**Hand-over after customer visit: racing quadcopter**

The customer sells to pilots who race and freestyle by live video. They want a ready-to-fly first-person-view quadcopter, less battery, at 300 a year. It is a premium product: light weight and hard flying come before cost, but not at any price. Motors, propellers and control electronics are to be their own design, not catalogue goods.

What they need:
- 275 mm between opposite motors, which is their class.
- No more than 470 g without battery.
- It carries the pilot's four-cell pack (16.8 V full, XT60 plug, up to 300 g and 75 mm long) in a 20 mm strap, and lands on it.
- Total thrust at least eight times flying weight, in bursts of about two seconds, with fast cruising between. The structure must carry 18 N of lift at each rotor.
- Camera: 19 mm wide, M2 thread in each side. Upward tilt adjustable from 15 to 50 degrees, holding where it is set.
- An 18 mm square GPS module with a view of the sky, a screw-on SMA video antenna, and a 900 MHz receiver with two dipoles. No attitude may blind both dipoles.
- Pilots swap parts. The frame must also take boards on 30.5 mm (M3) and 20 mm (M2) squares, and motors on 16 to 19 mm M3 circles.
- A micro USB plug must go in with everything assembled.
- A propeller is changed at the field with one spanner.

It flies outdoors over grass and dust, not in rain, and it will crash.

The maker is a small drone firm. In house or nearby it has casting, sheet metal work, welding, plastics moulding, machining, laser cutting, resin and nylon printing, board assembly, plating and painting, plus the usual catalogue suppliers. It does not work carbon laminate, and it prints no rubbery plastics.

## Design

**What eight times the weight asks for**

At the brief's limits the craft flies at 470 + 300 = 770 g, or 7.6 N. Eight times that is 60 N, so each rotor must give 15 N. The structure is to be sized for 18 N.

The 275 mm diagonal puts neighbouring motors 275/√2 = 194.5 mm apart. An 8-inch propeller (203 mm) would hit its neighbour. For 15.1 N the ideal power, T^1.5/√(2ρA), is 278 W with a 6-inch disc and 238 W with a 7-inch one. I take 7 inches, which leaves 17 mm between discs.

**One plate, and what it is made of**

Separate bolted arms would let a pilot replace just the broken one. They need a second clamping plate, though, and 60 x 60 x 2 mm of aluminium is already 20 g before screws. I choose a single plate, though a ruined arm then means a new plate, which the customer has yet to accept.

Carbon laminate would be the natural material: this plate would weigh about 65 g in it. The shop doesn't work it, so the plate is 7075-T6 aluminium, 4 mm thick, at about 125 g. That is the largest single cost in weight here, and a hard crash will leave the plate bent.

Each arm tapers from 16.8 mm wide at the centre to 9.8 mm at the motor. The worst simple section is across a stack screw's hole, 116 mm from the motor, where the root's fillets leave 15.8 mm of width: 18 N x 116 mm / (15.8 x 4²/6) = 50 MPa. The ends of the strap slots lie close by and raise this to an estimated 90 MPa, still to be tested, against a yield near 500. Stiffness therefore decides the thickness. An arm alone, at a mean width of 13 mm, bends 18 x 115³/(3 x 71,000 x 69) = 1.9 mm. At 3 mm thick it would bend 4.4 mm, too soft under a gyro.

Fore-and-aft ties from the centre carry 4.8 mm braces out to the motor pads. Each brace costs about 5 g and shares the lift, and I estimate 1.3 mm at the motor with them. The plate is drilled and routed flat in one set-up, which asks for a cutter's radius in every inside corner. It has both board patterns, and three radial slots per motor that reach from a 16 to a 19 mm circle.

**The drive**

I want no gears: a brushless outrunner with the propeller clamped on its bell. The stator is 23 mm across and 6 mm tall, bought wound, with 12 slots under 14 magnets. At 1,600 rpm/V the torque constant is 60/(2π x 1,600) = 0.006 N m/A, so the rated 0.11 N m takes 18 A and the 0.25 N m peak takes 42 A. At 15,500 rpm that peak is 406 W at the shaft. The 15.1 N needs 238 W ideally, so a propeller that is 59% efficient will do. I expect about 17 N, which would take 70%; that is optimistic for so small a blade and must be measured.

The propeller's lift goes through its nut into the shaft, then through a washer and M2 screw at the shaft's foot to the lower bearing, whose outer ring bears up against a web in the motor base. Besides its tightening, the screw sees 18 N / 2.07 mm² = 9 MPa. Two 684 bearings are pressed into the base and slide on the shaft. An O-ring squeezed from 1 to 0.8 mm under the shaft's collar preloads them, and with the screw out the bell pulls off by hand.

Base and bell cap are turned 6061, then milled. Both bearing seats are cut in one chucking, since nothing later could correct their alignment. The flux ring is turned from steel tube, and the shaft from 420 stainless, hardened and ground. At 1,200 of each a year, turning needs no tooling that has to be paid back.

Air enters through the base and leaves by six vents in the cap, thrown out by its spokes. A laser-cut lid shuts the spoke windows against grit. The base stands on the plate with a metal boss, so the plate takes heat and no plastic lies in the screws' clamp.

The propellers are moulded in polycarbonate, one mould per hand. Blades this thin need a smooth surface and must repeat for balance, which printing doesn't give. Two moulds for 600 propellers each a year are hard to justify on cost; spares help, and the customer wants its own.

**Current**

At rated torque the bridges run at about 60% duty: 4 x 18.4 x 0.6 = 44 A from the pack, inside the supply's continuous rating of 60 A. Flat out, 4 x 406 W / 14.8 V is 110 A before losses. The supply is rated for 180 A for 3 s, so full throttle is for bursts only. The speed controller allows 45 A a channel against the motor's 42, which is a thin margin. Its heat leaves with the flight's airflow, so nobody may load it on a bench in still air. Someone will, and someone will hold full throttle too long, and an overheated board or battery can catch fire. The board therefore has a temperature sensor in its middle, among the bridges. Its firmware eases the motors back, without stopping them, when the sensor passes 100 °C, some 30 °C before the board's laminate softens, or when the board has drawn over 60 A for 3 s; this costs the pilot long full-throttle climbs. Both limits are still to be tested on a loaded board before release. There is no main fuse: shunts trip the bridges at 200 A, and the plug isolates.

**Stack, canopy and aerials**

The speed controller lies below and the flight controller above, on four M3 x 25 screws with silicone grommets. The screw tips end 21 mm above the plate, so 25 mm standoffs leave 4 mm under the canopy. The standoffs form a diamond, 64 mm long and 48 mm across. The left one stands near the USB side, so I put the socket 8.5 mm ahead of it; a plug up to 10.6 mm wide then passes the post's corner.

A single printed canopy holds camera, GPS, receiver, video transmitter and antennas. A moulded one would need slides for its windows, slots and leaning seats, and 300 a year won't carry that tool. Nylon powder prints it without supports. A soft plastic would take crashes better, but PA12 is what the shop prints, so canopy and arm guards may crack. The stiff rim also hides the front foot from a screwdriver, so that foot gets a threaded insert and a stud.

The camera turns on two M2 screws. Disc springs of 110 N press an 8 mm pad on each cheek against its case: 2 x 110 N x 0.3 x 2.9 mm = 0.19 N m of friction, an estimate. One dipole leans in the fore-and-aft plane and the other runs straight across, so they stand at right angles.

The battery hangs below on a rubber pad that keeps it off the screw heads. On top it would take the GPS's sky.

**Leads, assembly, service**

Three 20 AWG leads per motor lie on the arm under tape. The battery leads are tied to the right standoff, so a pull on the plug doesn't reach the solder. Motors are built first. Guards go over the arm tips, and the motors are screwed down on them. Then come the stack screws, pad, strap, the lower board with its soldering, the upper board and three standoffs. The loaded canopy arrives with the fourth standoff already on its stud. The antenna and propellers go on last. Changing a motor means taking off the canopy and lifting the upper board to reach the solder pads, which is slow at a field.

**Check against the brief**

- 275 mm diagonal: met.
- Own motors, propellers and electronics: motors and propellers met, with wound stators, magnets and bearings bought in. The boards are drawn only as outlines with sockets and a temperature sensor; their circuits and firmware must still be designed.
- 470 g: expected, not yet shown. I budgeted 385 g; with the aluminium plate the pieces come to about 417 g, and leads and board components add an estimated 25 g. That makes 442 g, and the 28 g left hang on the estimate, so a complete craft must be weighed.
- Pack, strap and plug: met. The pad is 84 mm long and the slots are 23 mm. Landing on the pack: not shown. The side dipole's tip hangs 13 mm below the pad and the battery plug 13.5 mm, and the pack's own plug goes in from below and reaches deeper. That depth must be worked out against the thinnest pack, or the plug tied up higher.
- Eight times flying weight: to be tested. 4 x 17 N over 7.3 N would be 9.3.
- Two-second bursts: at most 4 x 42 = 168 A, within the supply's 180 A for 3 s. Cruising: 44 A of 60 at rated torque. Heating in both is to be tested.
- 18 N at each rotor: met by calculation, with the estimated 90 MPa at the slots to be tested.
- Camera: met, with M2 screws and 19 mm between the pads. Tilt of 15 to 50 degrees: met, 9 to 60. Holding in flight: met, as 8 g at 15 mm and ten times gravity ask 0.012 N m of the 0.19. Holding in a crash: to be tested.
- GPS, SMA antenna and crossed dipoles: met in layout; reception to be tested.
- Other boards and motors: met by the plate, with work. The 20 mm holes lie under the battery's pad, which is open round them. The screw heads sit in these openings, and the M2 nuts on the plate's top leave about 16 mm for the 20 mm strap, so its edges must fold up between them; whether that will do must be asked of the customer. Motors get three screws, not four, and one without a raised boss goes on without its guard.
- USB: met for plugs up to 10.6 mm wide.
- Propeller with one spanner: met, 8 mm across flats, with a hand holding the bell.
- Grass and dust: to be tested. The motors are open and their bearings shielded, not sealed.
- Crashes: open, with plate and nylon parts as the weak points. The plate must be strengthened or spares agreed with the customer, and the nylon parts crash-tested.
- Cost: not costed; the moulds and machined parts must be priced first.

design.py (build123d, millimetres) builds the pieces and their assembly, and ends with product, the parts list, where each made piece names the folder of its shop programs. Its other words: bodies: what moves as one, the first standing still; joins: how the copies of a body hold; joints: a tree, each at 0 in the pose drawn; holds_by: the pair that keeps a setting, or hand, or load; flexible: thin and springy; cables: drawn only; order: each copy with the way it comes from, and how far; show: about six seconds of the product at work; set: formed after fitting; in_place: wound, tied or threaded where it sits; yearly: how many are made in a year; spec: the ratings, loads, sizes and flows of such a product; drives: what moves each axis; tools: tool points with their payload; balances: it walks, flies, swims or balances; tolerances: datums, sizes and fits that matter, by piece. Part 1 of 2:

FILE: design.py
import functools
import math

from build123d import *



DIAGONAL = 275
MOTOR_XY = DIAGONAL / 2 / math.sqrt(2)
DECK = 20.5  # height of the plate's top
PLATE_T = 4
ARM_ROOT_W, ARM_TIP_W = 16.8, 9.8  # at the centre and at the motor axis
BRACE_W, BRACE_X, BRACE_ANGLE = 4.8, 66, 21.3
TIE_ROOT_W, TIE_TIP_W = 13, 5.6  # at the centre and at the brace
BODY_HALF_W = 21
HORN_REACH, HORN_TIP_W, HORN_TAPER = 21, 6.6, 8
EAR_R = 3.7
POST_X, POST_Y = 32, 24  # canopy pattern 64 x 48; the 48 x 48 pattern shares the side holes
STACK, SMALL_STACK = 30.5, 20  # standard board patterns, M3 and M2
M3_HOLE, M2_HOLE = 3.2, 2.2
PRINT_PLAY = 0.3  # added to printed holes and pockets
MOTOR_PCD, MOTOR_PCD_MAX = 16, 19  # standard M3 motor patterns
MOTOR_SCREW_ANGLES = (0, 90, 270)
RELIEF_D, LIGHTENING_D = 7, 14
STRAP_SLOT_L, STRAP_SLOT_W, STRAP_SLOT_Y = 23, 3, 15  # for a 20 mm battery strap
STRAP_W, STRAP_T = 20, 1.2
PAD_L, PAD_W, PAD_T = 84, 24, 3  # longer than the battery, which it holds off the screw heads
PAD_BODY_L, PAD_TAIL_W, PAD_HOLE = 42, 9.6, 6.2
TAPE_FROM, TAPE_W, TAPE_T = 62, 12, 0.25

GUARD_SKIN, GUARD_WALL, GUARD_PLAY, GUARD_H = 1, 1.65, PRINT_PLAY, 5.8
GUARD_ARM_END, GUARD_BRACE_END, GUARD_EDGE_R = 12.5, 14.5, 0.7
AIRWAY_W, AIRWAY_DROPS = 9, (0, 1.5, 1.5)  # under each of the motor's inlets, and how far below the plate's top
PIP_D, PIP_R = 1.6, 12.2  # three pips on the skin, which the motor's rim crushes as its boss seats
PIP_PRINTED_D, PIP_CRUSH = 1.1, 0.4  # they are printed slimmer, and taller by the crush

# ---- Motor, 2306 outrunner with 12 slots and 14 poles; heights count from the underside of its base's rim
BELL_D, BASE_D, BASE_FOOT_D, BASE_FOOT_H, BASE_H = 28, 27.8, 27.4, 2, 4.9
BOSS_D, BOSS_H = 21, GUARD_SKIN + PRINT_PLAY  # stands on the plate, which takes the screws' clamp and the stator's heat
MOTOR_Z = DECK + BOSS_H
BASE_FLOOR, TROUGH_D, SHOULDER_D = 3.2, 25.4, 12.6
COLUMN_D, COLUMN_TOP, WEB_BORE = 11, 11.5, 7.8
BEARING_D, BEARING_BORE, BEARING_W = 9, 4, 4  # 684ZZ
BEARING_SEAT = BEARING_D - 0.007  # M7
LOWER_BEARING_Z, UPPER_BEARING_Z = 0.3, COLUMN_TOP - BEARING_W
LEAD_ANGLE = 225
INLET_R, INLET_W, INLET_ARC = 10.2, 3.6, 30
INLET_ANGLES = [LEAD_ANGLE + turn for turn in (90, 180, 270)]
SLEEVE_W, SLEEVE_H, SLEEVE_TOP, SLEEVE_FROM, SLEEVE_TO = 7.6, 3.3, 3.9, 11, 18.5
NOTCH_FROM = 8.5
LEAD_D, LEAD_PITCH = 1.6, 1.8  # 20 AWG
STATOR_D, STATOR_H, STATOR_Z, SLOTS = 23, 6, 5.2, 12
YOKE_D, TOOTH_W, SHOE_T, SLOT_MOUTH = 13.6, 2.3, 0.7, 1.5
COIL_FROM, COIL_TO, COIL_BUILD, COIL_END = 7.5, 10.5, 0.8, 1.5
POLES, AIR_GAP, MAGNET_T, MAGNET_ARC = 14, 0.2, 1, 21  # the ring behind the magnets is 1.3 thick, and carries their flux under 1.7 T
RING_BORE, RING_H = STATOR_D + 2 * (AIR_GAP + MAGNET_T), 7
CAP_Z, CAP_LAND, CAP_TOP, CAP_TOP_D, CAP_CROWN_R = STATOR_Z + RING_H, 0.4, 16.4, 22.8, 12
SPIGOT_Z, SPIGOT_BORE = STATOR_Z + STATOR_H, 23.6
COMB_Z, POCKET_ARC = SPIGOT_Z - 1.5, MAGNET_ARC + 0.5  # teeth on the spigot space the magnets
CAP_ROOM_D, CAP_CEILING, CAP_HUB_D, CAP_HUB_Z = 22, 15.2, 8, 13.1
VENTS, VENT_L, VENT_W, VENT_Z = 6, 8.6, 2, 14
SPOKE_W, WINDOW_FROM, WINDOW_TO = 2.8, 6.6, 10.4
SEAT_D, SEAT_Z = 12, 17.2
SERRATIONS, SERRATION_FROM, SERRATION_RAMP = 24, 3, 9  # V-grooves in the seat, which bite the propeller's hub
LID_D, LID_HOLE, LID_T = 22.6, SEAT_D + 0.3, 0.61
SHAFT_D, JOURNAL_D, COLLAR_D, COLLAR_Z = 5, BEARING_BORE - 0.008, 6, 12.3  # the journal is g6 and slides in both bearings
SHAFT_PRESS, SHAFT_PLAY, THREAD_Z, SHAFT_PITCH = 0.04, 0.04, 22.5, 0.8  # M5 propeller shaft
SHAFT_TAP_DEPTH, SHAFT_DRILL_DEPTH = 5, 6.5  # M2
WASHER_D, WASHER_T = 5.5, 1
EDGE = 0.3  # lead-in chamfers
GLUE_GAP = 0.04

# ---- Propeller, 7 x 5.6 inch, three blades
BLADES, HUB_D, HUB_H, HUB_DRAFT, HUB_EDGE_R = 3, 14.4, 7.2, 0.6, 0.4
HUB_BORE = SHAFT_D  # reamed
HUB_POCKET_D, HUB_POCKET_R, HUB_POCKET_DEPTH = 2, 4.8, 5
# The blade has its full pitch from radius 48 outward. Further in it is washed out, and its root flares into the hub
# The trailing edge is as thin as polycarbonate fills
BLADE = [  # radius, leading and trailing edge, height of the chord's middle, angle, land at the nose and at the tail, rise of the back
    (3.5, 5.4, -5.4, 3.1, 18, 2.0, 2.0, 1.9),
    (7, 5.8, -5.7, 3.1, 20, 1.6, 1.6, 2.0),
    (10, 6.6, -6.2, 3.2, 23, 0.9, 1.1, 2.1),
    (15, 7.7, -7.0, 3.35, 26, 0.5, 0.8, 1.85),
    (22, 8.6, -7.9, 3.5, 28, 0.4, 0.8, 1.6),
    (34, 8.9, -8.8, 3.5, 28, 0.4, 0.8, 1.3),
    (48, 8.8, -8.9, 3.5, 25, 0.45, 0.8, 1.05),
    (62, 7.8, -7.7, 3.6, 20, 0.5, 0.8, 0.85),
    (72, 6.5, -6.4, 3.8, 17.5, 0.55, 0.8, 0.75),
    (80, 4.2, -5.5, 3.9, 16, 0.6, 0.8, 0.65),
    (85, 1.4, -5.3, 4.0, 15, 0.65, 0.8, 0.55),
    (88.7, -2.6, -5.2, 3.9, 14.5, 0.7, 0.8, 0.5),
]
NUT_AF, NUT_FLANGE_D, NUT_H = 8, 11.6, 6.6
SHAFT_TOP = SEAT_Z + HUB_H + NUT_H + SHAFT_PITCH  # the thread runs right through the nylon ring in the nut's crown

# ---- Standoffs and board stack
POST_AF, POST_H, POST_TAP_DEPTH, POST_DRILL_DEPTH = 5.5, 25, 7, 9
BOARD_T, BOARD_HOLE, BOARD_CORNER_R = 1.6, 4, 3
ESC_W, ESC_Z = 38, DECK + 4.5
ESC_TAB_X, ESC_TAB_FROM, ESC_TAB_TO = 28, -9, 13
PHASE_PAD_X, PHASE_PAD_Y = (2.1, 6.1, 10.1), 16.8
BATTERY_PADS = ((24, 3.7), (24, 9.7))  # plus and minus
FC_W, FC_Z = 37, DECK + 12
USB_X = -8.5
M3_NUT_H = 2.4
GROMMET_D, GROMMET_SHORT = 5.4, ESC_Z - DECK - M3_NUT_H
GROMMET_LONG = (FC_Z - ESC_Z - BOARD_T) / 2
GROMMET_TALL = 3.2  # lifts the top nuts and their spanner over the USB socket
SOCKET_H, SOCKET_DEPTH = 2.9, 5  # JST SH, 1 mm pitch
HARNESS_Y, SIDE_SOCKET_X = 5.5, 7
CAMERA_SOCKET, GPS_SOCKET = (-7, 6.5), (-2, -5)

# Heights count from its underside.
CANOPY_Z = DECK + POST_H
CANOPY_WALL, EAR_T = 2.7, 3  # the wall as it lies in the plane of the foot
EAR_RECESSES = [(3.6, 8), (4.4, 12), (4.4, 12), (4.4, 12)]  # radius and height, from the nose to the left
INSERT_D, STUD_L = 4, 8  # the rigid rim hides the front ear from a driver, so it takes an insert and a stud
NOSE_X, NOSE_Z, NOSE_TILT = -23.5, 22, 28
OVAL_SPAN, OVAL_R, OVAL_INNER_R, RIM_DEPTH, RIM_EDGE_R = 10.8, 12, 8.7, 2.5, 1.4
CAMERA_W, CAMERA_BODY_L, CAMERA_CORNER_R = 19, 9, 3  # micro camera, 19 mm wide, M2 in each side
LENS_D, LENS_RING_L, LENS_BARREL_D, GLASS_D = 16.4, 3.5, 12, 8
PIVOT_DEPTH, PIVOT_DROP = 15, 1.5
CHEEK_Y, CHEEK_T, CHEEK_END = CAMERA_W / 2 + 0.2, 2.65, 7.6
FRICTION_PAD_D = 8  # on each cheek, against the camera's case
DISC_D, DISC_T, DISC_H = 5, 0.3, 0.34  # disc spring as fitted; 0.42 high when free
SIDE_WINDOW = [(9, -5, 2), (18.4, -8.4, 2.5), (18.4, 5, 2), (9, 0, 2)]  # depth behind the rim, height along it, corner radius
TIE_ALONG, TIE_ACROSS, TIE_HOLE = 7.3, (-2.8, 3.7), 2.2  # from the middle of the side dipole
TIE_W, TIE_T, TIE_LOCK = 1.8, 0.8, 2.2  # cable ties
GPS_BOX_X, GPS_BOX_Z, GPS_BOX_TILT, GPS_BOX_W, GPS_BOX_WALL = -8.8, 42.6, 36, 20.2, 0.9
GPS_W, GPS_PATCH_T, GPS_BOARD_T, GPS_SHIELD_T, GPS_WINDOW_W = 18, 3.8, 0.8, 1.4, 7.4
GPS_BARB_W, GPS_BARB_H = 6, 0.7  # under the roof's rear edge
CARD_W, CARD_H, CARD_T, CARD_TOP = 22, 14, 3, 9.5  # receiver and video transmitter
RECEIVER_X, TRANSMITTER_X = 0.9, 5.1
CARD_BAR_FROM, CARD_BAR_TO, CARD_BAR_H, CARD_TIE_Y = 3, 5.3, 2, 3.5  # the bar between the cheeks that the cards are tied to
GPS_LEAD = (0.7, -2, 27)
GPS_HOLE_W, GPS_HOLE_Y = 6, -1.5  # passes the lead's plug
GPS_NOTCH = 2  # opens the hole to the pocket's mouth, so that the lead slides in under the module
SMA_X, SMA_Z, SMA_LEAN = 22.6, 7.8, 35
SMA_D, SMA_AF, SMA_WALL, SMA_FLANGE_T = 6.35, 8, 2, 2  # SMA, 1/4-36 UNS
SMA_PITCH, SMA_MATE = 0.706, 4.5
SMA_WASHER_D, SMA_WASHER_T, SMA_NUT_H = 9.4, 0.3, 1.6  # they clamp the socket to the wall
DIPOLE_L, DIPOLE_WIRE_D, DIPOLE_TIP_D, DIPOLE_TIP_L = 144.5, 1.9, 4, 11
TEE_L, TEE_H, TEE_T, TEE_END_D, TEE_STEM = 37, 5.6, 4.2, 3.4, 15
SIDE_DIPOLE, SIDE_DIPOLE_LEAN = (-18.5, -17.8, 17.6), 30
TEE_PAD = (18, 3.2, 3)  # the seat behind the side dipole
TAIL_DIPOLE = (10, 0, 11.3)
TAIL_ANCHOR = (2.6, 1.3)  # the piece of roof that the tail dipole is tied to: ahead of it and above it

# ---- Video antenna, along its axis from the seat
PLUG_FROM, PLUG_TO = SMA_WASHER_T + SMA_NUT_H + 0.3, 8.3  # the plug seats on the socket's face, clear of the nut
BOOT_AF, BOOT_TO, FERRULE_D, FERRULE_TO = 5.3, 19, 5, 23
STEM_D, NECK_D, NECK_FROM, DOME_FROM, DOME_D, DOME_H = 3.4, 6, 78, 85.5, 30.5, 14.8
SLIT_ANGLE, SLIT_TOP, SLIT_H, SLIT_BAR, SLIT_W = 60, 9.5, 5, 6.5, 0.8

# ---- Battery plug: it hangs on its leads beside the right standoff, between the propellers' discs
XT60_W, XT60_T, XT60_L, XT60_PITCH, XT60_Y = 15.6, 8, 16, 7.2, 31
POWER_LEAD_D = 3.5  # 14 AWG
PLUG_TIE_Z = DECK + 8

BOTTOM = (Align.CENTER, Align.CENTER, Align.MIN)
TOP = (Align.CENTER, Align.CENTER, Align.MAX)
NOSE = Plane((NOSE_X, 0, NOSE_Z), x_dir=(0, -1, 0), z_dir=Vector(-1, 0, 0).rotate(Axis.Y, NOSE_TILT))  # X across, Y up the rim, Z forward
FLANK = Plane(NOSE.origin, x_dir=-NOSE.z_dir, z_dir=(0, -1, 0))  # X behind the rim, Y up the rim, Z to the left
PIVOT = NOSE.from_local_coords((0, -PIVOT_DROP, -PIVOT_DEPTH))
GPS_BOX = Plane((GPS_BOX_X, 0, GPS_BOX_Z), x_dir=Vector(1, 0, 0).rotate(Axis.Y, GPS_BOX_TILT), z_dir=Vector(0, 0, 1).rotate(Axis.Y, GPS_BOX_TILT))
SMA_SEAT = Plane((SMA_X, 0, SMA_Z), x_dir=(0, 1, 0), z_dir=Vector(0, 0, 1).rotate(Axis.Y, SMA_LEAN))
SIDE_TEE = Plane(SIDE_DIPOLE, x_dir=Vector(0, 0, 1).rotate(Axis.Y, SIDE_DIPOLE_LEAN), z_dir=(0, 1, 0))
TAIL_TEE = Plane(TAIL_DIPOLE, x_dir=(0, 1, 0), z_dir=(-1, 0, 0))
TIE_GROOVE = -SIDE_DIPOLE[1] - CHEEK_Y - TIE_T - 0.1  # from the side dipole to where its ties lie, sunk in the cheek
SIDE_TIES = [Plane(SIDE_TEE.from_local_coords((side * TIE_ALONG, 0, 0)), x_dir=SIDE_TEE.y_dir, z_dir=SIDE_TEE.x_dir) for side in (1, -1)]
TAIL_TIE = Plane(TAIL_TEE.from_local_coords((TIE_ALONG, 0, 0)), x_dir=(1, 0, 0), z_dir=(0, -1, 0))
POSTS = [(-POST_X, 0), (0, -POST_Y), (POST_X, 0), (0, POST_Y)]
STACK_HOLES = [(x * STACK / 2, y * STACK / 2) for x in (-1, 1) for y in (-1, 1)]


def polar(radius, angle):
    return Vector(radius, 0).rotate(Axis.Z, angle)


def outline(corners):
    """A polygon through corners (x, y, radius), each rounded by its radius."""
    area = sum(a[0] * b[1] - b[0] * a[1] for a, b in zip(corners, corners[1:] + corners[:1]))
    with BuildSketch() as sketch:
        Polygon(*[c[:2] for c in (corners if area > 0 else corners[::-1])], align=None)
        for x, y, radius in corners:
            if radius:
                fillet(sketch.vertices().sort_by_distance((x, y, 0))[0], radius)
    return sketch.sketch


def turned(points):
    """The half section through points (radius, z), ready to revolve about Z."""
    return Plane.XZ * outline([(*p, 0)[:3] for p in points])


def corner(line, other, radius):
    """Where two lines, each through two points, meet."""
    a, b, c, d = (Vector(p) for p in (*line, *other))
    meet = a + (b - a) * ((c - a).cross(d - c).Z / (b - a).cross(d - c).Z)
    return meet.X, meet.Y, radius


# ---------------------------------------------------------------- frame
def plate_quarter():
    """The rear right quarter of the plate: the corners of its edge, and of its cell."""
    motor = Vector(MOTOR_XY, MOTOR_XY)
    arm_front, arm_rear = ((polar(ARM_ROOT_W / 2, a), motor + polar(ARM_TIP_W / 2, a)) for a in (135, -45))
    starts = [Vector(BRACE_X, 0) + polar(side * BRACE_W / 2, -BRACE_ANGLE) for side in (-1, 1)]
    brace_in, brace_out = ((p, p + polar(1, 90 - BRACE_ANGLE)) for p in starts)
    tie = ((0, TIE_ROOT_W / 2), (BRACE_X, TIE_TIP_W / 2))
    tips = [motor + Vector(HORN_REACH, side * HORN_TIP_W / 2).rotate(Axis.Z, a) for a in (90, 0) for side in (1, -1)]
    flanks = [(p, p + polar(1, a)) for p, a in zip(tips, (90 - 1.4 * HORN_TAPER, 90 + HORN_TAPER, -HORN_TAPER, 1.7 * HORN_TAPER))]
    edge = [
        corner(((0, BODY_HALF_W), (1, BODY_HALF_W)), arm_front, 8),
        corner(arm_front, flanks[0], 28),
        (tips[0].X, tips[0].Y, 2),
        (tips[1].X, tips[1].Y, 2),
        corner(flanks[1], flanks[2], 5),
        (tips[2].X, tips[2].Y, 2),
        (tips[3].X, tips[3].Y, 2),
        corner(flanks[3], brace_out, 14),
        corner(brace_out, ((0, 0), (1, 0)), 10),
    ]
    cell = [corner(tie, arm_rear, 4.5), corner(tie, brace_in, 3.5), corner(brace_in, arm_rear, 2.5)]
    return edge, cell


def plate_edge():
    quarter, _ = plate_quarter()
    half = quarter + [(x, -y, r) for x, y, r in quarter[-2::-1]]
    return outline(half + [(-x, -y, r) for x, y, r in half])


def pad_holes():
    """A motor pad's three slots and its relief, about the motor's axis."""
    with BuildSketch() as holes:
        Circle(RELIEF_D / 2)
        for angle in MOTOR_SCREW_ANGLES:
            with Locations(polar((MOTOR_PCD + MOTOR_PCD_MAX) / 4, angle)):
                SlotCenterToCenter((MOTOR_PCD_MAX - MOTOR_PCD) / 2, M3_HOLE, rotation=angle)
    return holes.sketch


def make_base_plate():
    with BuildSketch() as openings:
        add(outline(plate_quarter()[1]))
        with Locations((MOTOR_XY, MOTOR_XY)):
            add(pad_holes())
        mirror(about=Plane.XZ)
        mirror(about=Plane.YZ)
        Circle(LIGHTENING_D / 2)
        with GridLocations(0, 2 * STRAP_SLOT_Y, 1, 2):
            SlotOverall(STRAP_SLOT_L, STRAP_SLOT_W)
    with BuildPart() as plate:
        with BuildSketch() as plan:
            add(plate_edge())
            SlotCenterToCenter(2 * POST_Y, 2 * EAR_R, rotation=90)
            fillet([v for v in plan.vertices() if abs(abs(v.X) - EAR_R) + abs(abs(v.Y) - BODY_HALF_W) < 0.01], 2)
            add(openings.sketch, mode=Mode.SUBTRACT)
        extrude(amount=-PLATE_T)
        with Locations(*POSTS, (-POST_Y, 0), (POST_Y, 0), *STACK_HOLES):
            Hole(M3_HOLE / 2)
        with GridLocations(SMALL_STACK, SMALL_STACK, 2, 2):
            Hole(M2_HOLE / 2)
    return plate.part


def guard(hand, pip_d=PIP_D, pip_h=BOSS_H):
    """A cap over the pad and its two horns, caught under the motor's rim. Its origin is on the plate's top."""
    quarter, _ = plate_quarter()
    pad = [(x - MOTOR_XY, y - MOTOR_XY, r) for x, y, r in quarter]
    pad = outline([(*pad[0][:2], 0), *pad[1:-1], (*pad[-1][:2], 0)])
    arm_end, far = polar(GUARD_ARM_END, LEAD_ANGLE), 2 * HORN_REACH
    back = (arm_end, arm_end + polar(1, LEAD_ANGLE + 90))
    with BuildPart() as cap:
        with BuildSketch(Plane.XY.offset(GUARD_SKIN)):
            offset(pad, GUARD_PLAY + GUARD_WALL)
        extrude(amount=-GUARD_H)
        fillet(cap.edges().group_by(Axis.Z)[-1], GUARD_EDGE_R)
        with BuildSketch():
            offset(pad, GUARD_PLAY)
        extrude(amount=-GUARD_H, mode=Mode.SUBTRACT)
        with BuildSketch():
            add(outline([corner(back, ((0, -GUARD_BRACE_END), (1, -GUARD_BRACE_END)), 0), (far, -GUARD_BRACE_END, 0), (far, far, 0), corner(back, ((0, far), (1, far)), 0)]))
        extrude(amount=GUARD_H, both=True, mode=Mode.INTERSECT)
        Cylinder(BOSS_D / 2 + PRINT_PLAY, GUARD_SKIN, align=BOTTOM, mode=Mode.SUBTRACT)
        with Locations(*[polar(PIP_R, angle) for angle in MOTOR_SCREW_ANGLES]):
            Cylinder(pip_d / 2, pip_h, align=BOTTOM)
        for angle, drop in zip(INLET_ANGLES, AIRWAY_DROPS):
            with Locations(Rot(0, 0, angle) * Pos(0, 0, -drop)):
                Box(far, AIRWAY_W, GUARD_H, align=(Align.MIN, Align.CENTER, Align.MIN), mode=Mode.SUBTRACT)
        if hand < 0:
            mirror(about=Plane.XZ, mode=Mode.REPLACE)
    return cap.part


def printed_guard(hand):
    """The guard before the motor crushes its pips."""
    return guard(hand, PIP_PRINTED_D, BOSS_H + PIP_CRUSH)


def make_guard_a():
    return guard(1)


def make_guard_b():
    return guard(-1)


def drilled(d, depth):
    """The last two points in the half section of a blind hole from z = 0 upward: its drill point."""
    return [(d / 2, depth), (0, depth + d / 2 / math.tan(math.radians(59)))]


def make_standoff():
    hole = [(1.5 + EDGE, 0), (1.5, EDGE), (1.5, POST_TAP_DEPTH), (1.25, POST_TAP_DEPTH), *drilled(2.5, POST_DRILL_DEPTH)]
    half = hole[::-1] + [(POST_AF / 2 - 0.1, 0), (POST_AF / 2 + 0.5, 0.6)]
    with BuildPart() as post:
        with BuildSketch():
            RegularPolygon(POST_AF / 2, 6, major_radius=False)
        extrude(amount=POST_H)
        revolve(turned(half + [(r, POST_H - z) for r, z in half[::-1]]), Axis.Z, mode=Mode.INTERSECT)
    return post.part


# ---------------------------------------------------------------- motor
def inlet():
    with BuildSketch() as slot:
        with BuildLine(mode=Mode.PRIVATE) as path:
            CenterArc((0, 0), INLET_R, -INLET_ARC / 2, INLET_ARC)
        SlotArc(path.line.edge(), INLET_W)
    return slot.sketch


def lead_notch():
    return outline([(NOTCH_FROM, -SLEEVE_W / 2, 1.7), (SLEEVE_TO, -SLEEVE_W / 2, 1.7), (SLEEVE_TO, SLEEVE_W / 2, 1.7), (NOTCH_FROM, SLEEVE_W / 2, 1.7)])


def make_motor_base():
    seat, web, column = BEARING_SEAT / 2, WEB_BORE / 2, (COLUMN_D - GLUE_GAP) / 2
    web_from, foot = LOWER_BEARING_Z + BEARING_W, Plane.XY.offset(-BOSS_H)
    with BuildPart() as base:
        revolve(turned([
            (seat + EDGE, -BOSS_H), (BOSS_D / 2, -BOSS_H), (BOSS_D / 2, 0),
            (BASE_FOOT_D / 2, 0), (BASE_FOOT_D / 2, BASE_FOOT_H), (BASE_D / 2, BASE_FOOT_H), (BASE_D / 2, BASE_H - EDGE), (BASE_D / 2 - EDGE, BASE_H),
            (TROUGH_D / 2, BASE_H), (TROUGH_D / 2, BASE_FLOOR), (SHOULDER_D / 2, BASE_FLOOR), (SHOULDER_D / 2, STATOR_Z),
            (column, STATOR_Z), (column, COLUMN_TOP - EDGE), (column - EDGE, COLUMN_TOP), (seat + EDGE, COLUMN_TOP), (seat, COLUMN_TOP - EDGE),
            (seat, UPPER_BEARING_Z), (web, UPPER_BEARING_Z), (web, web_from), (seat, web_from), (seat, EDGE - BOSS_H)]), Axis.Z)
        with BuildSketch(foot):
            for angle in INLET_ANGLES:
                add(inlet(), rotation=angle)
        extrude(amount=BOSS_H + BASE_FLOOR, mode=Mode.SUBTRACT)
        with BuildSketch(foot):
            add(lead_notch(), rotation=LEAD_ANGLE)
        extrude(amount=BOSS_H + SLEEVE_TOP, mode=Mode.SUBTRACT)
        with Locations(foot), PolarLocations(MOTOR_PCD / 2, 4):
            Cylinder(1.5, BOSS_H + BASE_FLOOR, align=BOTTOM, mode=Mode.SUBTRACT)  # M3
    return base.part


def make_stator_core():
    with BuildPart() as core:
        with BuildSketch():
            Circle(STATOR_D / 2)
            Circle(STATOR_D / 2 - SHOE_T, mode=Mode.SUBTRACT)
            with PolarLocations(STATOR_D / 2, SLOTS, start_angle=180 / SLOTS):
                Rectangle(3 * SHOE_T, SLOT_MOUTH, mode=Mode.SUBTRACT)
            with PolarLocations((COLUMN_D + STATOR_D - SHOE_T) / 4, SLOTS):
                Rectangle((STATOR_D - SHOE_T - COLUMN_D) / 2, TOOTH_W)
            Circle(YOKE_D / 2)
            Circle(COLUMN_D / 2, mode=Mode.SUBTRACT)
        extrude(amount=STATOR_H)
        chamfer([e for e in core.edges().filter_by(GeomType.CIRCLE) if e.radius < YOKE_D / 2 - 0.1], 0.2)
    return core.part


def make_winding():
    """Twelve coils, and the links between them under the stack."""
    with BuildPart() as coil:
        with BuildSketch(Plane.YZ.offset(COIL_FROM)):
            with Locations((0, STATOR_H / 2)):
                SlotOverall(STATOR_H + 2 * COIL_END, TOOTH_W + 2 * COIL_BUILD, rotation=90)
                Rectangle(TOOTH_W, STATOR_H, mode=Mode.SUBTRACT)
        extrude(amount=COIL_TO - COIL_FROM)
    with BuildPart() as winding:
        with PolarLocations(0, SLOTS):
            add(coil.part)
        revolve(turned([(8, -1.2), (9, -1.2), (9, -0.4), (8, -0.4)]), Axis.Z)
    return winding.part


def make_lead_sleeve():
    with BuildPart() as sleeve:
        with BuildSketch(Plane.YZ.offset(SLEEVE_FROM)):
            with Locations((0, SLEEVE_TOP - SLEEVE_H / 2)):
                RectangleRounded(SLEEVE_W, SLEEVE_H, 1)
                SlotCenterToCenter(2 * LEAD_PITCH, LEAD_PITCH, mode=Mode.SUBTRACT)
        extrude(amount=SLEEVE_TO - SLEEVE_FROM)
    return sleeve.part


def make_magnet():
    inner, outer = STATOR_D / 2 + AIR_GAP, RING_BORE / 2
    with BuildPart() as magnet:
        revolve(turned([(inner, 0), (outer, 0), (outer, STATOR_H), (inner, STATOR_H)]), Axis.Z, MAGNET_ARC)
    return magnet.part


def make_flux_ring():
    inner, outer = RING_BORE / 2, BELL_D / 2
    with BuildPart() as ring:
        revolve(turned([(inner, 0), (outer, 0), (outer, RING_H), (inner + EDGE, RING_H), (inner, RING_H - EDGE)]), Axis.Z)
    return ring.part


def spoke_window():
    side = (polar(SPOKE_W / 2, 180 / VENTS - 90), polar(SPOKE_W / 2, 180 / VENTS - 90) + polar(1, 180 / VENTS))
    with BuildSketch() as window:
        inner, outer = (corner(side, ((x, 0), (x, 1)), 0) for x in (WINDOW_FROM, BELL_D))
        Polygon((inner[0], -inner[1]), (outer[0], -outer[1]), outer[:2], inner[:2], align=None)
        Circle(WINDOW_TO, mode=Mode.INTERSECT)
        fillet(window.vertices(), 1.3)
    return window.sketch


def magnet_pocket():
    """The gap between two teeth of the spigot, for the magnet that starts on the X axis."""
    first, last = (MAGNET_ARC - POCKET_ARC) / 2, (MAGNET_ARC + POCKET_ARC) / 2
    inner, outer = SPIGOT_BORE / 2 - 2.5, RING_BORE / 2 + 3
    corners = [polar(radius, angle) for radius, angle in zip((inner, outer, outer, inner), (first, first, last, last))]
    return outline([(p.X, p.Y, 0) for p in corners])


def make_bell_cap():
    """With ring, magnets and shaft it is balanced to G2.5, by dabs of epoxy between the magnets."""
    bore, spigot = SHAFT_D / 2, (RING_BORE - GLUE_GAP) / 2
    with BuildPart() as serration:
        with BuildSketch(Plane((SERRATION_FROM, 0, SEAT_Z), x_dir=(0, 1, 0), z_dir=Vector(1, 0, 0).rotate(Axis.Y, SERRATION_RAMP))):
            Polygon((0, 0), (0.6, 0.6), (-0.6, 0.6), align=None)
        extrude(amount=SEAT_D / 2 - SERRATION_FROM + EDGE)
    with BuildPart() as cap:
        with BuildSketch(Plane.XZ):
            with BuildLine():
                RadiusArc((BELL_D / 2, CAP_Z + CAP_LAND), (CAP_TOP_D / 2, CAP_TOP), -CAP_CROWN_R)
                Polyline(
                    (CAP_TOP_D / 2, CAP_TOP), (SEAT_D / 2, CAP_TOP), (SEAT_D / 2, SEAT_Z), (bore, SEAT_Z), (bore, CAP_HUB_Z + EDGE), (bore + EDGE, CAP_HUB_Z),
                    (CAP_HUB_D / 2, CAP_HUB_Z), (CAP_HUB_D / 2, CAP_CEILING), (CAP_ROOM_D / 2, CAP_CEILING), (CAP_ROOM_D / 2, CAP_HUB_Z),
                    (SPIGOT_BORE / 2, CAP_HUB_Z), (SPIGOT_BORE / 2, COMB_Z), (spigot, COMB_Z), (spigot, CAP_Z), (BELL_D / 2, CAP_Z), (BELL_D / 2, CAP_Z + CAP_LAND))
            make_face()
        revolve(axis=Axis.Z)
        with BuildSketch(Plane.XY.offset(COMB_Z)):
            with PolarLocations(0, POLES):
                add(magnet_pocket())
        extrude(amount=SPIGOT_Z - COMB_Z, mode=Mode.SUBTRACT)
        with PolarLocations(0, SERRATIONS):
            add(serration.part, mode=Mode.SUBTRACT)
        with BuildSketch(Plane.XY.offset(CAP_CEILING)):
            with PolarLocations(0, VENTS):
                add(spoke_window())
        extrude(amount=SEAT_Z - CAP_CEILING, mode=Mode.SUBTRACT)
        for k in range(VENTS):
            out = polar(1, k * 360 / VENTS)
            with BuildSketch(Plane(out * (CAP_ROOM_D / 2 - 1.5) + Vector(0, 0, VENT_Z), x_dir=out.rotate(Axis.Z, 90), z_dir=out)):
                SlotOverall(VENT_L, VENT_W)
            extrude(amount=BELL_D / 4, mode=Mode.SUBTRACT)
    return cap.part


def make_bell_lid():
    """It shuts the spoke windows against grit, so that the spokes throw the cooling air out of the side vents."""
    with BuildPart() as lid:
        Cylinder(LID_D / 2, LID_T, align=BOTTOM)
        Hole(LID_HOLE / 2)
    return lid.part


def make_shaft():
    journal, seat, plain = JOURNAL_D / 2, (SHAFT_D + SHAFT_PRESS) / 2, (SHAFT_D - SHAFT_PLAY) / 2
    hole = [(1 + 0.2, 0), (1, 0.2), (1, SHAFT_TAP_DEPTH), (0.8, SHAFT_TAP_DEPTH), *drilled(1.6, SHAFT_DRILL_DEPTH)]
    with BuildPart() as shaft:
        revolve(turned([
            *[(r, LOWER_BEARING_Z + z) for r, z in hole[::-1]], (journal - EDGE, LOWER_BEARING_Z), (journal, LOWER_BEARING_Z + EDGE),
            (journal, COLLAR_Z), (COLLAR_D / 2, COLLAR_Z), (COLLAR_D / 2, CAP_HUB_Z), (seat, CAP_HUB_Z), (seat, SEAT_Z - EDGE), (plain, SEAT_Z),
            (plain, SHAFT_TOP - 0.6), (plain - 0.6, SHAFT_TOP), (0, SHAFT_TOP)]), Axis.Z)
    return shaft.part


def make_shaft_washer():
    with BuildPart() as washer:
        Cylinder(WASHER_D / 2, WASHER_T, align=BOTTOM)
        Hole(M2_HOLE / 2)
    return washer.part


def make_bearing_ring(bore, outside):
    with BuildPart() as ring:
        Cylinder(outside / 2, BEARING_W, align=BOTTOM)
        Hole(bore / 2)
        chamfer(ring.edges().filter_by(GeomType.CIRCLE), 0.15)
    return ring.part


def make_o_ring():
    with BuildPart() as ring:
        Torus(2.5, 0.5)
    return ring.part


# ---------------------------------------------------------------- propeller
def blade_chord(radius, lead_y, trail_y, height, angle, *_):
    """The leading and the trailing end of a section's chord."""
    lift = (lead_y - trail_y) / 2 * math.tan(math.radians(angle))
    return Vector(radius, lead_y, height + lift), Vector(radius, trail_y, height - lift)


def blade_section(row):
    """A flat-bottomed aerofoil, with a land at each edge for the mould's parting."""
    (lead, trail), (*_, nose, tail, rise) = blade_chord(*row), row
    nose_top, nose_foot, tail_top, tail_foot = (end + Vector(0, 0, side * land / 2) for end, land in ((lead, nose), (trail, tail)) for side in (1, -1))
    stations = (0, 0.05, 0.15, 0.33, 0.55, 0.8, 1)
    back = [nose_top + (tail_top - nose_top) * u + Vector(0, 0, rise * 1.87 * math.sqrt(u) * (1 - u * u)) for u in stations]
    return Face(Wire([
        Edge.make_spline(back, parameters=[math.sqrt(u) for u in stations]),
        Edge.make_line(tail_top, tail_foot), Edge.make_line(tail_foot, nose_foot), Edge.make_line(nose_foot, nose_top)]))


def propeller(hand):
    with BuildPart() as blade:
        loft([blade_section(row) for row in BLADE])
    slope = math.tan(math.radians(HUB_DRAFT))
    with BuildPart() as prop:
        Cone(HUB_D / 2, HUB_D / 2 - HUB_H * slope, HUB_H, align=BOTTOM)
        fillet(prop.edges().sort_by(Axis.Z)[-1], HUB_EDGE_R)
        with PolarLocations(0, BLADES):
            add(blade.part)
        with PolarLocations(HUB_POCKET_R, 2 * BLADES, start_angle=90 / BLADES):
            Cone(HUB_POCKET_D / 2, HUB_POCKET_D / 2 - HUB_POCKET_DEPTH * slope, HUB_POCKET_DEPTH, align=BOTTOM, mode=Mode.SUBTRACT)
        Cylinder(HUB_BORE / 2, HUB_H, align=BOTTOM, mode=Mode.SUBTRACT)
        if hand < 0:
            mirror(about=Plane.XZ, mode=Mode.REPLACE)
    return prop.part


def make_propeller_ccw():
    return propeller(1)


def make_propeller_cw():
    return propeller(-1)


def make_propeller_nut():
    flange, flat = NUT_FLANGE_D / 2, NUT_AF / 2
    with BuildPart() as nut:
        with BuildSketch():
            RegularPolygon(flat, 6, major_radius=False)
        extrude(amount=NUT_H)
        revolve(turned([(0, 0), (flange, 0), (flange, 4.2), (flat - 0.2, 5.2), (flat - 0.2, NUT_H, 1), (0, NUT_H)]), Axis.Z, mode=Mode.INTERSECT)
        revolve(turned([(0, 0), (flange, 0), (flange, 0.7), (flat - 0.2, 1.6), (0, 1.6)]), Axis.Z)
        Hole((SHAFT_D - SHAFT_PLAY) / 2)  # M5
    return nut.part


# ---------------------------------------------------------------- boards
def board(corners):
    with BuildPart() as pcb:
        extrude(outline(corners), amount=BOARD_T)
        with Locations(*STACK_HOLES):
            Hole(BOARD_HOLE / 2)
    return pcb.part


def make_speed_controller():
    w, r = ESC_W / 2, BOARD_CORNER_R
    return board([(-w, -w, r), (w, -w, r), (w, ESC_TAB_FROM, 1), (ESC_TAB_X, ESC_TAB_FROM, r), (ESC_TAB_X, ESC_TAB_TO, 1), (w, ESC_TAB_TO, 1), (w, w, r), (-w, w, r)])


def make_flight_controller():
    w, r = FC_W / 2, BOARD_CORNER_R
    return board([(-w, -w, r), (w, -w, r), (w, w, r), (-w, w, r)])


def make_grommet(flange):
    """Its origin is on the board's face that the flange under the nut bears on."""
    outer, neck, top = GROMMET_D / 2, BOARD_HOLE / 2, BOARD_T + GROMMET_LONG
    with BuildPart() as grommet:
        revolve(turned([(1.5, -flange), (outer, -flange, 0.5), (outer, 0), (neck, 0), (neck, BOARD_T), (outer, BOARD_T), (outer, top, 0.5), (1.5, top)]), Axis.Z)
    return grommet.part


def make_side_socket(ways):
    """A JST SH socket with its plug in. It opens toward +X, and its origin is under its mouth."""
    with BuildPart() as socket:
        Box(SOCKET_DEPTH - 1, ways + 2, SOCKET_H, align=(Align.MAX, Align.CENTER, Align.MIN))
        with Locations((0, 0, SOCKET_H / 2)):
            Box(1, ways + 1.4, SOCKET_H - 0.6, align=(Align.MIN, Align.CENTER, Align.CENTER))
    return socket.part


def make_top_socket(ways):
    with BuildPart() as socket:
        Box(SOCKET_H, ways + 2, SOCKET_DEPTH - 1, align=BOTTOM)
        Box(SOCKET_H - 0.6, ways + 1.4, SOCKET_DEPTH, align=BOTTOM)
    return socket.part


def make_usb_socket():
    """USB micro B. It opens toward +X, and its origin is under its mouth."""
    with BuildPart() as socket:
        with BuildSketch(Plane.YZ) as shell:
            add(outline([(-2.9, 0, 0.3), (2.9, 0, 0.3), (3.75, 1, 0.3), (3.75, 2.5, 0.5), (-3.75, 2.5, 0.5), (-3.75, 1, 0.3)]))
        extrude(amount=-5.5)
        with BuildSketch(Plane.YZ):
            offset(shell.sketch_local, -0.28)
            with Locations((0, 1.6)):
                Rectangle(5, 0.6, mode=Mode.SUBTRACT)
        extrude(amount=-3.5, mode=Mode.SUBTRACT)
    return socket.part


def make_temperature_sensor():
    """A thermistor, size 0805."""
    with BuildPart() as sensor:
        Box(2, 1.25, 0.8, align=BOTTOM)
    return sensor.part


def make_battery_plug():
    """XT60, male. Its leads enter at x = 0, and its top is at z = 0."""
    w = XT60_W / 2
    with BuildPart() as plug:
        with BuildSketch(Plane.YZ) as shell:
            add(outline([(-w, 0, 0), (-w, -XT60_T, 0), (w - 2.5, -XT60_T, 0), (w, 2.5 - XT60_T, 0), (w, -2.5, 0), (w - 2.5, 0, 0)]))
        extrude(amount=XT60_L)
        with BuildSketch(Plane.YZ.offset(XT60_L)):
            offset(shell.sketch_local, -0.8)
            with Locations((-XT60_PITCH / 2, -XT60_T / 2), (XT60_PITCH / 2, -XT60_T / 2)):
                Circle(1.75, mode=Mode.SUBTRACT)
        extrude(amount=-XT60_L / 2, mode=Mode.SUBTRACT)
    return plug.part


def arm_half_width(along):
    return (ARM_ROOT_W + (ARM_TIP_W - ARM_ROOT_W) * along / (DIAGONAL / 2)) / 2


def make_lead_tape():
    """Round an arm and its three motor leads, clear of the propeller."""
    def bundle(along):
        arm, leads = arm_half_width(along), 1.7 * LEAD_PITCH
        return outline([(-arm, -PLATE_T, 0), (arm, -PLATE_T, 0), (arm, 0, 0), (leads, LEAD_D + 0.2, 0), (-leads, LEAD_D + 0.2, 0), (-arm, 0, 0)])

    ends = (TAPE_FROM, TAPE_FROM + TAPE_W)
    outside = [Plane.YZ.offset(x) * offset(bundle(x), TAPE_T, kind=Kind.INTERSECTION) for x in ends]
    inside = [Plane.YZ.offset(x) * bundle(x) for x in ends]
    with BuildPart() as tape:
        loft(outside)
        loft(inside, mode=Mode.SUBTRACT)
    return tape.part


def make_grip_pad():
    """Self-adhesive rubber under the body and along both ties, open round the heads of the front and rear standoff screws and of a small board's screws."""
    quarter = [(PAD_BODY_L / 2, PAD_W / 2, 2), (PAD_BODY_L / 2, PAD_TAIL_W / 2, 2), (PAD_L / 2, PAD_TAIL_W / 2, 2)]
    half = quarter + [(x, -y, r) for x, y, r in quarter[::-1]]
    with BuildPart() as pad:
        extrude(outline(half + [(-x, -y, r) for x, y, r in half]), amount=PAD_T, dir=(0, 0, 1))
        with Locations(*POSTS[0::2]):
            Hole(PAD_HOLE / 2)
        with GridLocations(SMALL_STACK, SMALL_STACK, 2, 2):
            Hole(PAD_HOLE / 2)
    return pad.part


def make_battery_strap():
    """Through both slots and under the pad. Its origin is on the plate's top."""
    inner, under = STRAP_SLOT_Y - STRAP_SLOT_W / 2, -PLATE_T - PAD_T
    outer, bottom = inner + STRAP_T, under - STRAP_T
    with BuildPart() as strap:
        with BuildSketch(Plane.YZ):
            add(outline([(-outer, bottom, 1 + STRAP_T), (outer, bottom, 1 + STRAP_T), (outer, STRAP_T, STRAP_T), (-outer, STRAP_T, STRAP_T)]))
            add(outline([(-inner, under, 1), (inner, under, 1), (inner, 0, 0), (-inner, 0, 0)]), mode=Mode.SUBTRACT)
        extrude(amount=STRAP_W / 2, both=True)
    return strap.part


def cable_tie(bundle, lock):
    """A tie drawn tight round the bundle's outline, with its lock at a point."""
    with BuildPart() as tie:
        with BuildSketch():
            offset(bundle, TIE_T)
            with Locations(lock):
                Rectangle(TIE_LOCK, TIE_LOCK)
            add(bundle, mode=Mode.SUBTRACT)
        extrude(amount=TIE_W / 2, both=True)
    return tie.part


def make_plug_tie():
    """Round a standoff and both battery leads, so that no pull on the plug reaches the solder."""
    flat, point, far = POST_AF / 2, POST_AF / math.sqrt(3), POST_AF / 2 + POWER_LEAD_D
    half = [(point / 2, -flat, 0), (point, 0, 0), (POWER_LEAD_D, flat + POWER_LEAD_D / 2 - 0.2, 0), (POWER_LEAD_D, far, POWER_LEAD_D / 2 - 0.1)]
    return cable_tie(outline(half + [(-x, y, r) for x, y, r in half[::-1]]), (0, far + TIE_LOCK / 2))


# ---------------------------------------------------------------- canopy and what it carries
def diamond(radius):
    """The canopy's foot: round the four standoffs, in eight edges from the nose to the left."""
    normals = [180 - (a := math.degrees(math.atan2(POST_X, POST_Y))), 180 + a, 360 - a, 360 + a, 540 - a]
    arcs = [[Vector(post) + polar(radius, t) for t in (a, (a + b) / 2, b)] for post, a, b in zip(POSTS, normals, normals[1:])]
    return Wire([e for arc, after in zip(arcs, arcs[1:] + arcs[:1]) for e in (Edge.make_three_point_arc(*arc), Edge.make_line(arc[2], after[0]))])


def oval(radius):
    """The back of the rim, in eight edges that answer those of the foot."""
    def at(end, angle):
        return NOSE.from_local_coords(polar(radius, angle) + Vector(0, end * OVAL_SPAN / 2, -RIM_DEPTH))

    def arc(end, a, b):
        return Edge.make_three_point_arc(at(end, a), at(end, (a + b) / 2), at(end, b))

    return Wire([arc(-1, 250, 290), arc(-1, 290, 360), Edge.make_line(at(-1, 0), at(1, 0)), arc(1, 0, 70),
                 arc(1, 70, 110), arc(1, 110, 180), Edge.make_line(at(1, 180), at(-1, 180)), arc(-1, 180, 250)])


def tee_seat():
    """The room for a dipole's moulded centre, a little wider than it."""
    tip, middle = (DIPOLE_TIP_D + PRINT_PLAY) / 2, (TEE_H + PRINT_PLAY) / 2
    half = [(8, -middle, 0), (TEE_L / 2, -tip, 0), (TEE_L / 2, tip, 0), (8, middle, 0), (4, 6, 0), (2, TEE_STEM + PRINT_PLAY, 0)]
    return outline(half + [(-x, y, r) for x, y, r in half[::-1]])

@functools.cache
def make_dipole():
    """Along X, with its stem toward +Y."""
    end, tip = DIPOLE_L / 2, DIPOLE_TIP_D / 2
    with BuildPart() as bar:
        for x, high, thick in ((-TEE_L / 2, TEE_END_D, TEE_END_D), (-7, TEE_H, TEE_T), (7, TEE_H, TEE_T), (TEE_L / 2, TEE_END_D, TEE_END_D)):
            with BuildSketch(Plane.YZ.offset(x)):
                RectangleRounded(high, thick, 1.4)
        loft(ruled=True)
    with BuildPart() as dipole:
        for y, wide, thick in ((1.2, 13.6, 3.9), (3.2, 9.6, 3.9), (6, 6.8, 3.8), (10, 4.9, 3.6), (TEE_STEM, TEE_END_D, TEE_END_D)):
            with BuildSketch(Plane.XZ.offset(-y)):
                RectangleRounded(wide, thick, 1.4)
        loft()
        add(bar.part)
        with Locations((0, 0.6, -TEE_T / 2), (0, 0.6, TEE_T / 2)):
            Cylinder(0.6, 0.6, mode=Mode.SUBTRACT)  # ejector mark
        for side in (1, -1):
            root = side * (end - DIPOLE_TIP_L)
            with BuildSketch():
                with BuildLine():
                    Polyline((side * end, 0), (0, 0), (0, DIPOLE_WIRE_D / 2), (root, DIPOLE_WIRE_D / 2), (root, tip - 0.5))
                    ThreePointArc((root, tip - 0.5), (side * (end - 6), tip), (side * (end - 1.3), tip - 0.5))
                    ThreePointArc((side * (end - 1.3), tip - 0.5), (side * (end - 0.4), tip - 1), (side * end, 0))
                make_face()
            revolve(axis=Axis.X)
    return dipole.part


def make_side_tie():
    """Round the side dipole and through two holes of the cheek. X runs along the dipole's stem, and Y into the canopy."""
    front, rear, face = TIE_ACROSS[0] + 0.6, TIE_ACROSS[1] - 0.6, TEE_T / 2
    bundle = outline([(-TEE_H / 2, -face, 1.4), (rear, -face, 1.4), (rear, TIE_GROOVE, 0), (front, TIE_GROOVE, 0), (front, TEE_T, 0), (-TEE_H / 2, face, 0)])
    return cable_tie(bundle, (rear + TIE_LOCK / 2, 0))


def tail_bundle():
    """The tail dipole and its anchor in the roof. X runs to the rear, and Y up."""
    face, top, (ahead, above) = TEE_T / 2, TEE_H / 2, TAIL_ANCHOR
    return outline([(-face, -top, 1.4), (face, -top, 1.4), (face, top, 1.4), (-face, top + above, 0), (-face - ahead, top + above, 0), (-face - ahead, top - 1, 0)])


def make_tail_tie():
    return cable_tie(tail_bundle(), (-TEE_T / 2 - TAIL_ANCHOR[0] / 2, TEE_H / 2 + TAIL_ANCHOR[1] + TIE_LOCK / 2))


def make_card_tie():
    """Round the receiver, the video transmitter and the bar above them. X runs to the rear, and Y up from the canopy's foot."""
    front, rear = RECEIVER_X - (CARD_T + PRINT_PLAY) / 2, TRANSMITTER_X + (CARD_T - PRINT_PLAY) / 2
    foot, bar = CARD_TOP - CARD_H, CARD_TOP + CARD_BAR_H
    bundle = outline([(front, foot, 0), (rear, foot, 0), (rear, CARD_TOP, 0), (CARD_BAR_TO, bar, 0), (CARD_BAR_FROM, bar, 0), (front, CARD_TOP, 0)])
    return cable_tie(bundle, ((front + rear) / 2, foot - TIE_LOCK / 2))


def make_canopy():
    skin = Solid.make_loft([diamond(EAR_R), oval(OVAL_R)], ruled=True)
    gps_h = GPS_PATCH_T + GPS_BOARD_T + GPS_SHIELD_T + PRINT_PLAY
    with BuildPart() as room:
        add(Solid.make_loft([diamond(EAR_R - CANOPY_WALL), oval(OVAL_INNER_R)], ruled=True))
        extrude(Face(diamond(EAR_R - CANOPY_WALL)), amount=1, dir=(0, 0, -1))
        extrude(Face(oval(OVAL_INNER_R)), amount=1, dir=NOSE.z_dir)
        for post, (radius, height) in zip(POSTS, EAR_RECESSES):  # bosses behind the ears
            with Locations(post):
                Cylinder(radius + 1.2, height, align=BOTTOM, mode=Mode.SUBTRACT)
        with Locations((CHEEK_END, CHEEK_Y + CHEEK_T / 2), (CHEEK_END, -CHEEK_Y - CHEEK_T / 2)):  # cheeks
            Box(2 * POST_X, CHEEK_T, 2 * NOSE_Z, align=(Align.MAX, Align.CENTER, Align.MIN), mode=Mode.SUBTRACT)
        with Locations(SMA_SEAT.offset(-SMA_WALL - SMA_FLANGE_T)):  # boss for the antenna socket
            Cylinder(SMA_AF * 0.75, SMA_AF, align=BOTTOM, mode=Mode.SUBTRACT)
    with BuildPart() as rim:
        with BuildSketch(NOSE):
            SlotCenterToCenter(OVAL_SPAN, 2 * OVAL_R, rotation=90)
            SlotCenterToCenter(OVAL_SPAN, 2 * OVAL_INNER_R, rotation=90, mode=Mode.SUBTRACT)
        extrude(amount=-RIM_DEPTH)
        fillet(rim.faces().sort_by(Axis(NOSE.origin, NOSE.z_dir))[-1].edges(), RIM_EDGE_R)
    with BuildPart() as camera_room:
        with Locations(PIVOT):
            Cylinder(CAMERA_W / 2 + 1.5, 2 * CHEEK_Y - 0.02, rotation=(90, 0, 0))
        fillet(camera_room.edges().filter_by(GeomType.CIRCLE), 2.5)
    with BuildPart() as canopy:
        add(skin)
        with Locations(GPS_BOX):
            Box(GPS_BOX_W, GPS_BOX_W, GPS_BOX_W - 3, align=(Align.MIN, Align.CENTER, Align.MAX))
        for post, (radius, height) in zip(POSTS, EAR_RECESSES):
            with Locations((*post, EAR_T)):
                Cylinder(radius, height, align=BOTTOM, mode=Mode.SUBTRACT)
        with Locations(*POSTS):
            Cylinder(EAR_R - 0.05, EAR_T, align=BOTTOM)
        add(room.part, mode=Mode.SUBTRACT)
        with BuildSketch(NOSE):
            SlotCenterToCenter(OVAL_SPAN, 2 * OVAL_R - RIM_DEPTH, rotation=90)
        extrude(amount=-RIM_DEPTH, mode=Mode.SUBTRACT)
        add(rim.part)
        with Locations(SIDE_TEE.offset(TEE_T / 2)):
            Box(*TEE_PAD, align=BOTTOM)
        add(camera_room.part, mode=Mode.SUBTRACT)
        for side in (1, -1):
            with Locations(Plane(PIVOT + Vector(0, side * CAMERA_W / 2, 0), z_dir=(0, side, 0))):
                Cone(FRICTION_PAD_D / 2, FRICTION_PAD_D / 2 + 1.5, 0.5, align=BOTTOM)
        with Locations(POSTS[0]):
            Cylinder(INSERT_D / 2, EAR_T, align=BOTTOM, mode=Mode.SUBTRACT)
        with Locations(*POSTS[1:]):
            Cylinder((M3_HOLE + PRINT_PLAY) / 2, EAR_T, align=BOTTOM, mode=Mode.SUBTRACT)
        # side windows, tie holes and camera pivot
        with BuildSketch(FLANK.offset(CHEEK_Y + CHEEK_T), FLANK.offset(-CHEEK_Y - CHEEK_T - POST_Y)):
            add(outline(SIDE_WINDOW))
        extrude(amount=POST_Y, mode=Mode.SUBTRACT)
        with BuildSketch(SIDE_TEE):
            with Locations(*[(side * TIE_ALONG, across) for side in (1, -1) for across in TIE_ACROSS]):
                Circle(TIE_HOLE / 2)
        extrude(amount=2 * POST_Y, mode=Mode.SUBTRACT)
        with BuildSketch(SIDE_TEE.offset(TIE_GROOVE)):
            with Locations(*[(side * TIE_ALONG, sum(TIE_ACROSS) / 2) for side in (1, -1)]):
                Rectangle(TIE_W + PRINT_PLAY, TIE_ACROSS[1] - TIE_ACROSS[0])
        extrude(amount=CHEEK_T, mode=Mode.SUBTRACT)
        with Locations(PIVOT):
            Cylinder((M2_HOLE + PRINT_PLAY) / 2, 2 * POST_Y, rotation=(90, 0, 0), mode=Mode.SUBTRACT)
        # satellite receiver's pocket, open at the back, with its window, barb and cable hole
        with Locations(GPS_BOX):
            with Locations((GPS_BOX_WALL, 0, -GPS_BOX_WALL)):
                Box(GPS_BOX_W, GPS_W + 2 * PRINT_PLAY, gps_h, align=(Align.MIN, Align.CENTER, Align.MAX), mode=Mode.SUBTRACT)
                Box(2 * GPS_BOX_WALL + 0.2, GPS_WINDOW_W, gps_h, align=TOP, mode=Mode.SUBTRACT)
        with BuildSketch(Plane(GPS_BOX.from_local_coords((0, 0, -GPS_BOX_WALL)), x_dir=GPS_BOX.x_dir, z_dir=(0, -1, 0))):
            catch = GPS_BOX_WALL + GPS_W + PRINT_PLAY
            add(outline([(catch, 0, 0), (catch, -GPS_BARB_H, 0), (catch + 0.2, -GPS_BARB_H, 0), (GPS_BOX_W, 0, 0)]))
        extrude(amount=GPS_BARB_W / 2, both=True)
        with Locations((GPS_LEAD[0], GPS_HOLE_Y, GPS_LEAD[2] + 1.5)):
            Box(SOCKET_H + 2 * PRINT_PLAY, GPS_HOLE_W, 12, align=TOP, mode=Mode.SUBTRACT)
        with Locations(GPS_BOX.location * Pos(GPS_BOX_W, GPS_HOLE_Y, -GPS_BOX_WALL - gps_h)):
            Box(GPS_NOTCH, GPS_HOLE_W, GPS_NOTCH, align=(Align.MAX, Align.CENTER, Align.MAX), mode=Mode.SUBTRACT)
        # slots for the receiver and the video transmitter, and the bar above them
        with Locations(((CARD_BAR_FROM + CARD_BAR_TO) / 2, 0, CARD_TOP)):
            Box(CARD_BAR_TO - CARD_BAR_FROM, 2 * CHEEK_Y + CHEEK_T, CARD_BAR_H, align=BOTTOM)
        with Locations((RECEIVER_X, 0, CARD_TOP), (TRANSMITTER_X, 0, CARD_TOP)):
            Box(CARD_T + PRINT_PLAY, CARD_W + 2 * PRINT_PLAY, CARD_H, align=TOP, mode=Mode.SUBTRACT)
        # antenna socket
        with Locations(SMA_SEAT):
            Cylinder(SMA_AF * 0.6, SMA_AF, align=BOTTOM, mode=Mode.SUBTRACT)
            Cylinder((SMA_D + PRINT_PLAY) / 2, SMA_AF, mode=Mode.SUBTRACT)
        with BuildSketch(SMA_SEAT.offset(-SMA_WALL)):
            RegularPolygon((SMA_AF + PRINT_PLAY) / 2, 6, major_radius=False)
        extrude(amount=-SMA_AF, mode=Mode.SUBTRACT)
        # seats of the dipoles; the tail dipole slides in through a slot in the right side
        for tee in (SIDE_TEE, TAIL_TEE):
            extrude(tee.offset(TEE_T / 2) * tee_seat(), amount=TEE_T + PRINT_PLAY, dir=-tee.z_dir, mode=Mode.SUBTRACT)
        with Locations(Plane(SIDE_TEE.from_local_coords((0, TEE_STEM - 1, 0)), z_dir=SIDE_TEE.y_dir + SIDE_TEE.z_dir * 0.3)):
            Cylinder(1.2, 7, align=BOTTOM, mode=Mode.SUBTRACT)  # way for its lead
        with Locations(Vector(TAIL_DIPOLE) + Vector(PRINT_PLAY / 2, 0, TEE_H / 2)):
            Box(TEE_T + PRINT_PLAY, POST_Y, TEE_STEM, align=(Align.CENTER, Align.MIN, Align.MAX), mode=Mode.SUBTRACT)
        with BuildSketch(TAIL_TIE):  # way for its tie
            offset(tail_bundle(), TIE_T + PRINT_PLAY)
            with Locations((-TAIL_ANCHOR[0] / 2, TEE_H / 2)):
                Rectangle(TEE_T + TAIL_ANCHOR[0] + 2 * (TIE_T + PRINT_PLAY), TEE_H, align=(Align.CENTER, Align.MIN))
            add(tail_bundle(), mode=Mode.SUBTRACT)
        extrude(amount=(TIE_W + PRINT_PLAY) / 2, both=True, mode=Mode.SUBTRACT)
    return canopy.part


def make_camera_case():
    """Its origin is on the pivot, and it looks along +Z."""
    with BuildPart() as case:
        with BuildSketch():
            RectangleRounded(CAMERA_W, CAMERA_W, CAMERA_CORNER_R)
        extrude(amount=CAMERA_BODY_L / 2, both=True)
        fillet(case.edges().group_by(Axis.Z)[-1], 1.5)
        with Locations((CAMERA_W / 2, 0), (-CAMERA_W / 2, 0)):
            Cylinder(1, 8, rotation=(0, 90, 0), mode=Mode.SUBTRACT)  # M2
    return case.part


def make_camera_lens():
    back, ring = CAMERA_BODY_L / 2, PIVOT_DEPTH - LENS_RING_L
    with BuildPart() as lens:
        revolve(turned([(0, back), (LENS_BARREL_D / 2 + 1, back), (LENS_BARREL_D / 2 + 1, back + 2), (LENS_BARREL_D / 2, back + 2), (LENS_BARREL_D / 2, ring), (GLASS_D / 2, ring),
                        (GLASS_D / 2, PIVOT_DEPTH - 0.2), (GLASS_D / 2 - 1.2, PIVOT_DEPTH - 1), (0, PIVOT_DEPTH - 1)]), Axis.Z)
    return lens.part


def make_lens_ring():
    with BuildPart() as ring:
        with Locations((0, 0, PIVOT_DEPTH)):
            Cylinder(LENS_D / 2, LENS_RING_L, align=TOP)
        Hole(GLASS_D / 2)
    return ring.part


def make_lens_glass():
    with BuildPart() as glass:
        with BuildSketch(Plane.XZ):
            with BuildLine():
                Polyline((0, PIVOT_DEPTH - 0.1), (0, PIVOT_DEPTH - 1), (GLASS_D / 2 - 1.2, PIVOT_DEPTH - 1))
                TangentArc((0, PIVOT_DEPTH - 0.1), (GLASS_D / 2 - 1.2, PIVOT_DEPTH - 1), tangent=(1, 0))
            make_face()
        revolve(axis=Axis.Z)
    return glass.part


def make_gps_layer(thickness):
    with BuildPart() as layer:
        with BuildSketch():
            RectangleRounded(GPS_W, GPS_W, 0.6)
        extrude(amount=-thickness)
    return layer.part


def make_card():
    with BuildPart() as card:
        Box(CARD_T, CARD_W, CARD_H, align=TOP)
        chamfer(card.edges().filter_by(Axis.X), 0.5)
    return card.part


def make_sma_socket():
    """Its origin is on the canopy's seat."""
    with BuildPart() as socket:
        with BuildSketch(Plane.XY.offset(-SMA_WALL)):
            RegularPolygon(SMA_AF / 2, 6, major_radius=False)
        extrude(amount=-SMA_FLANGE_T)
        with Locations((0, 0, -SMA_WALL)):
            Cylinder(SMA_D / 2, SMA_WALL + PLUG_FROM + SMA_MATE, align=BOTTOM)
            Cylinder(1.5, SMA_FLANGE_T + 3, align=TOP)
    return socket.part


def make_sma_washer():
    with BuildPart() as washer:
        Cylinder(SMA_WASHER_D / 2, SMA_WASHER_T, align=BOTTOM)
        Hole(SMA_D / 2 + 0.1)
    return washer.part


def make_sma_nut():
    with BuildPart() as nut:
        extrude(hex_socket(SMA_AF, 0), amount=SMA_NUT_H)
        Hole(SMA_D / 2)
    return nut.part


def make_antenna_plug():
    with BuildPart() as plug:
        extrude(hex_socket(SMA_AF, PLUG_FROM), amount=PLUG_TO - PLUG_FROM - 0.8)
        with Locations((0, 0, PLUG_FROM)):
            Cylinder(BOOT_AF / 2 + 0.4, PLUG_TO - PLUG_FROM, align=BOTTOM)
            Cylinder(SMA_D / 2, SMA_MATE, align=BOTTOM, mode=Mode.SUBTRACT)
    return plug.part


def make_antenna_boot():
    with BuildPart() as boot:
        with BuildSketch(Plane.XY.offset(PLUG_TO)):
            RegularPolygon(BOOT_AF / 2, 6, major_radius=False)
        extrude(amount=BOOT_TO - PLUG_TO)
        with Locations((0, 0, BOOT_TO)):
            Cylinder(FERRULE_D / 2, FERRULE_TO - BOOT_TO, align=BOTTOM)
    return boot.part
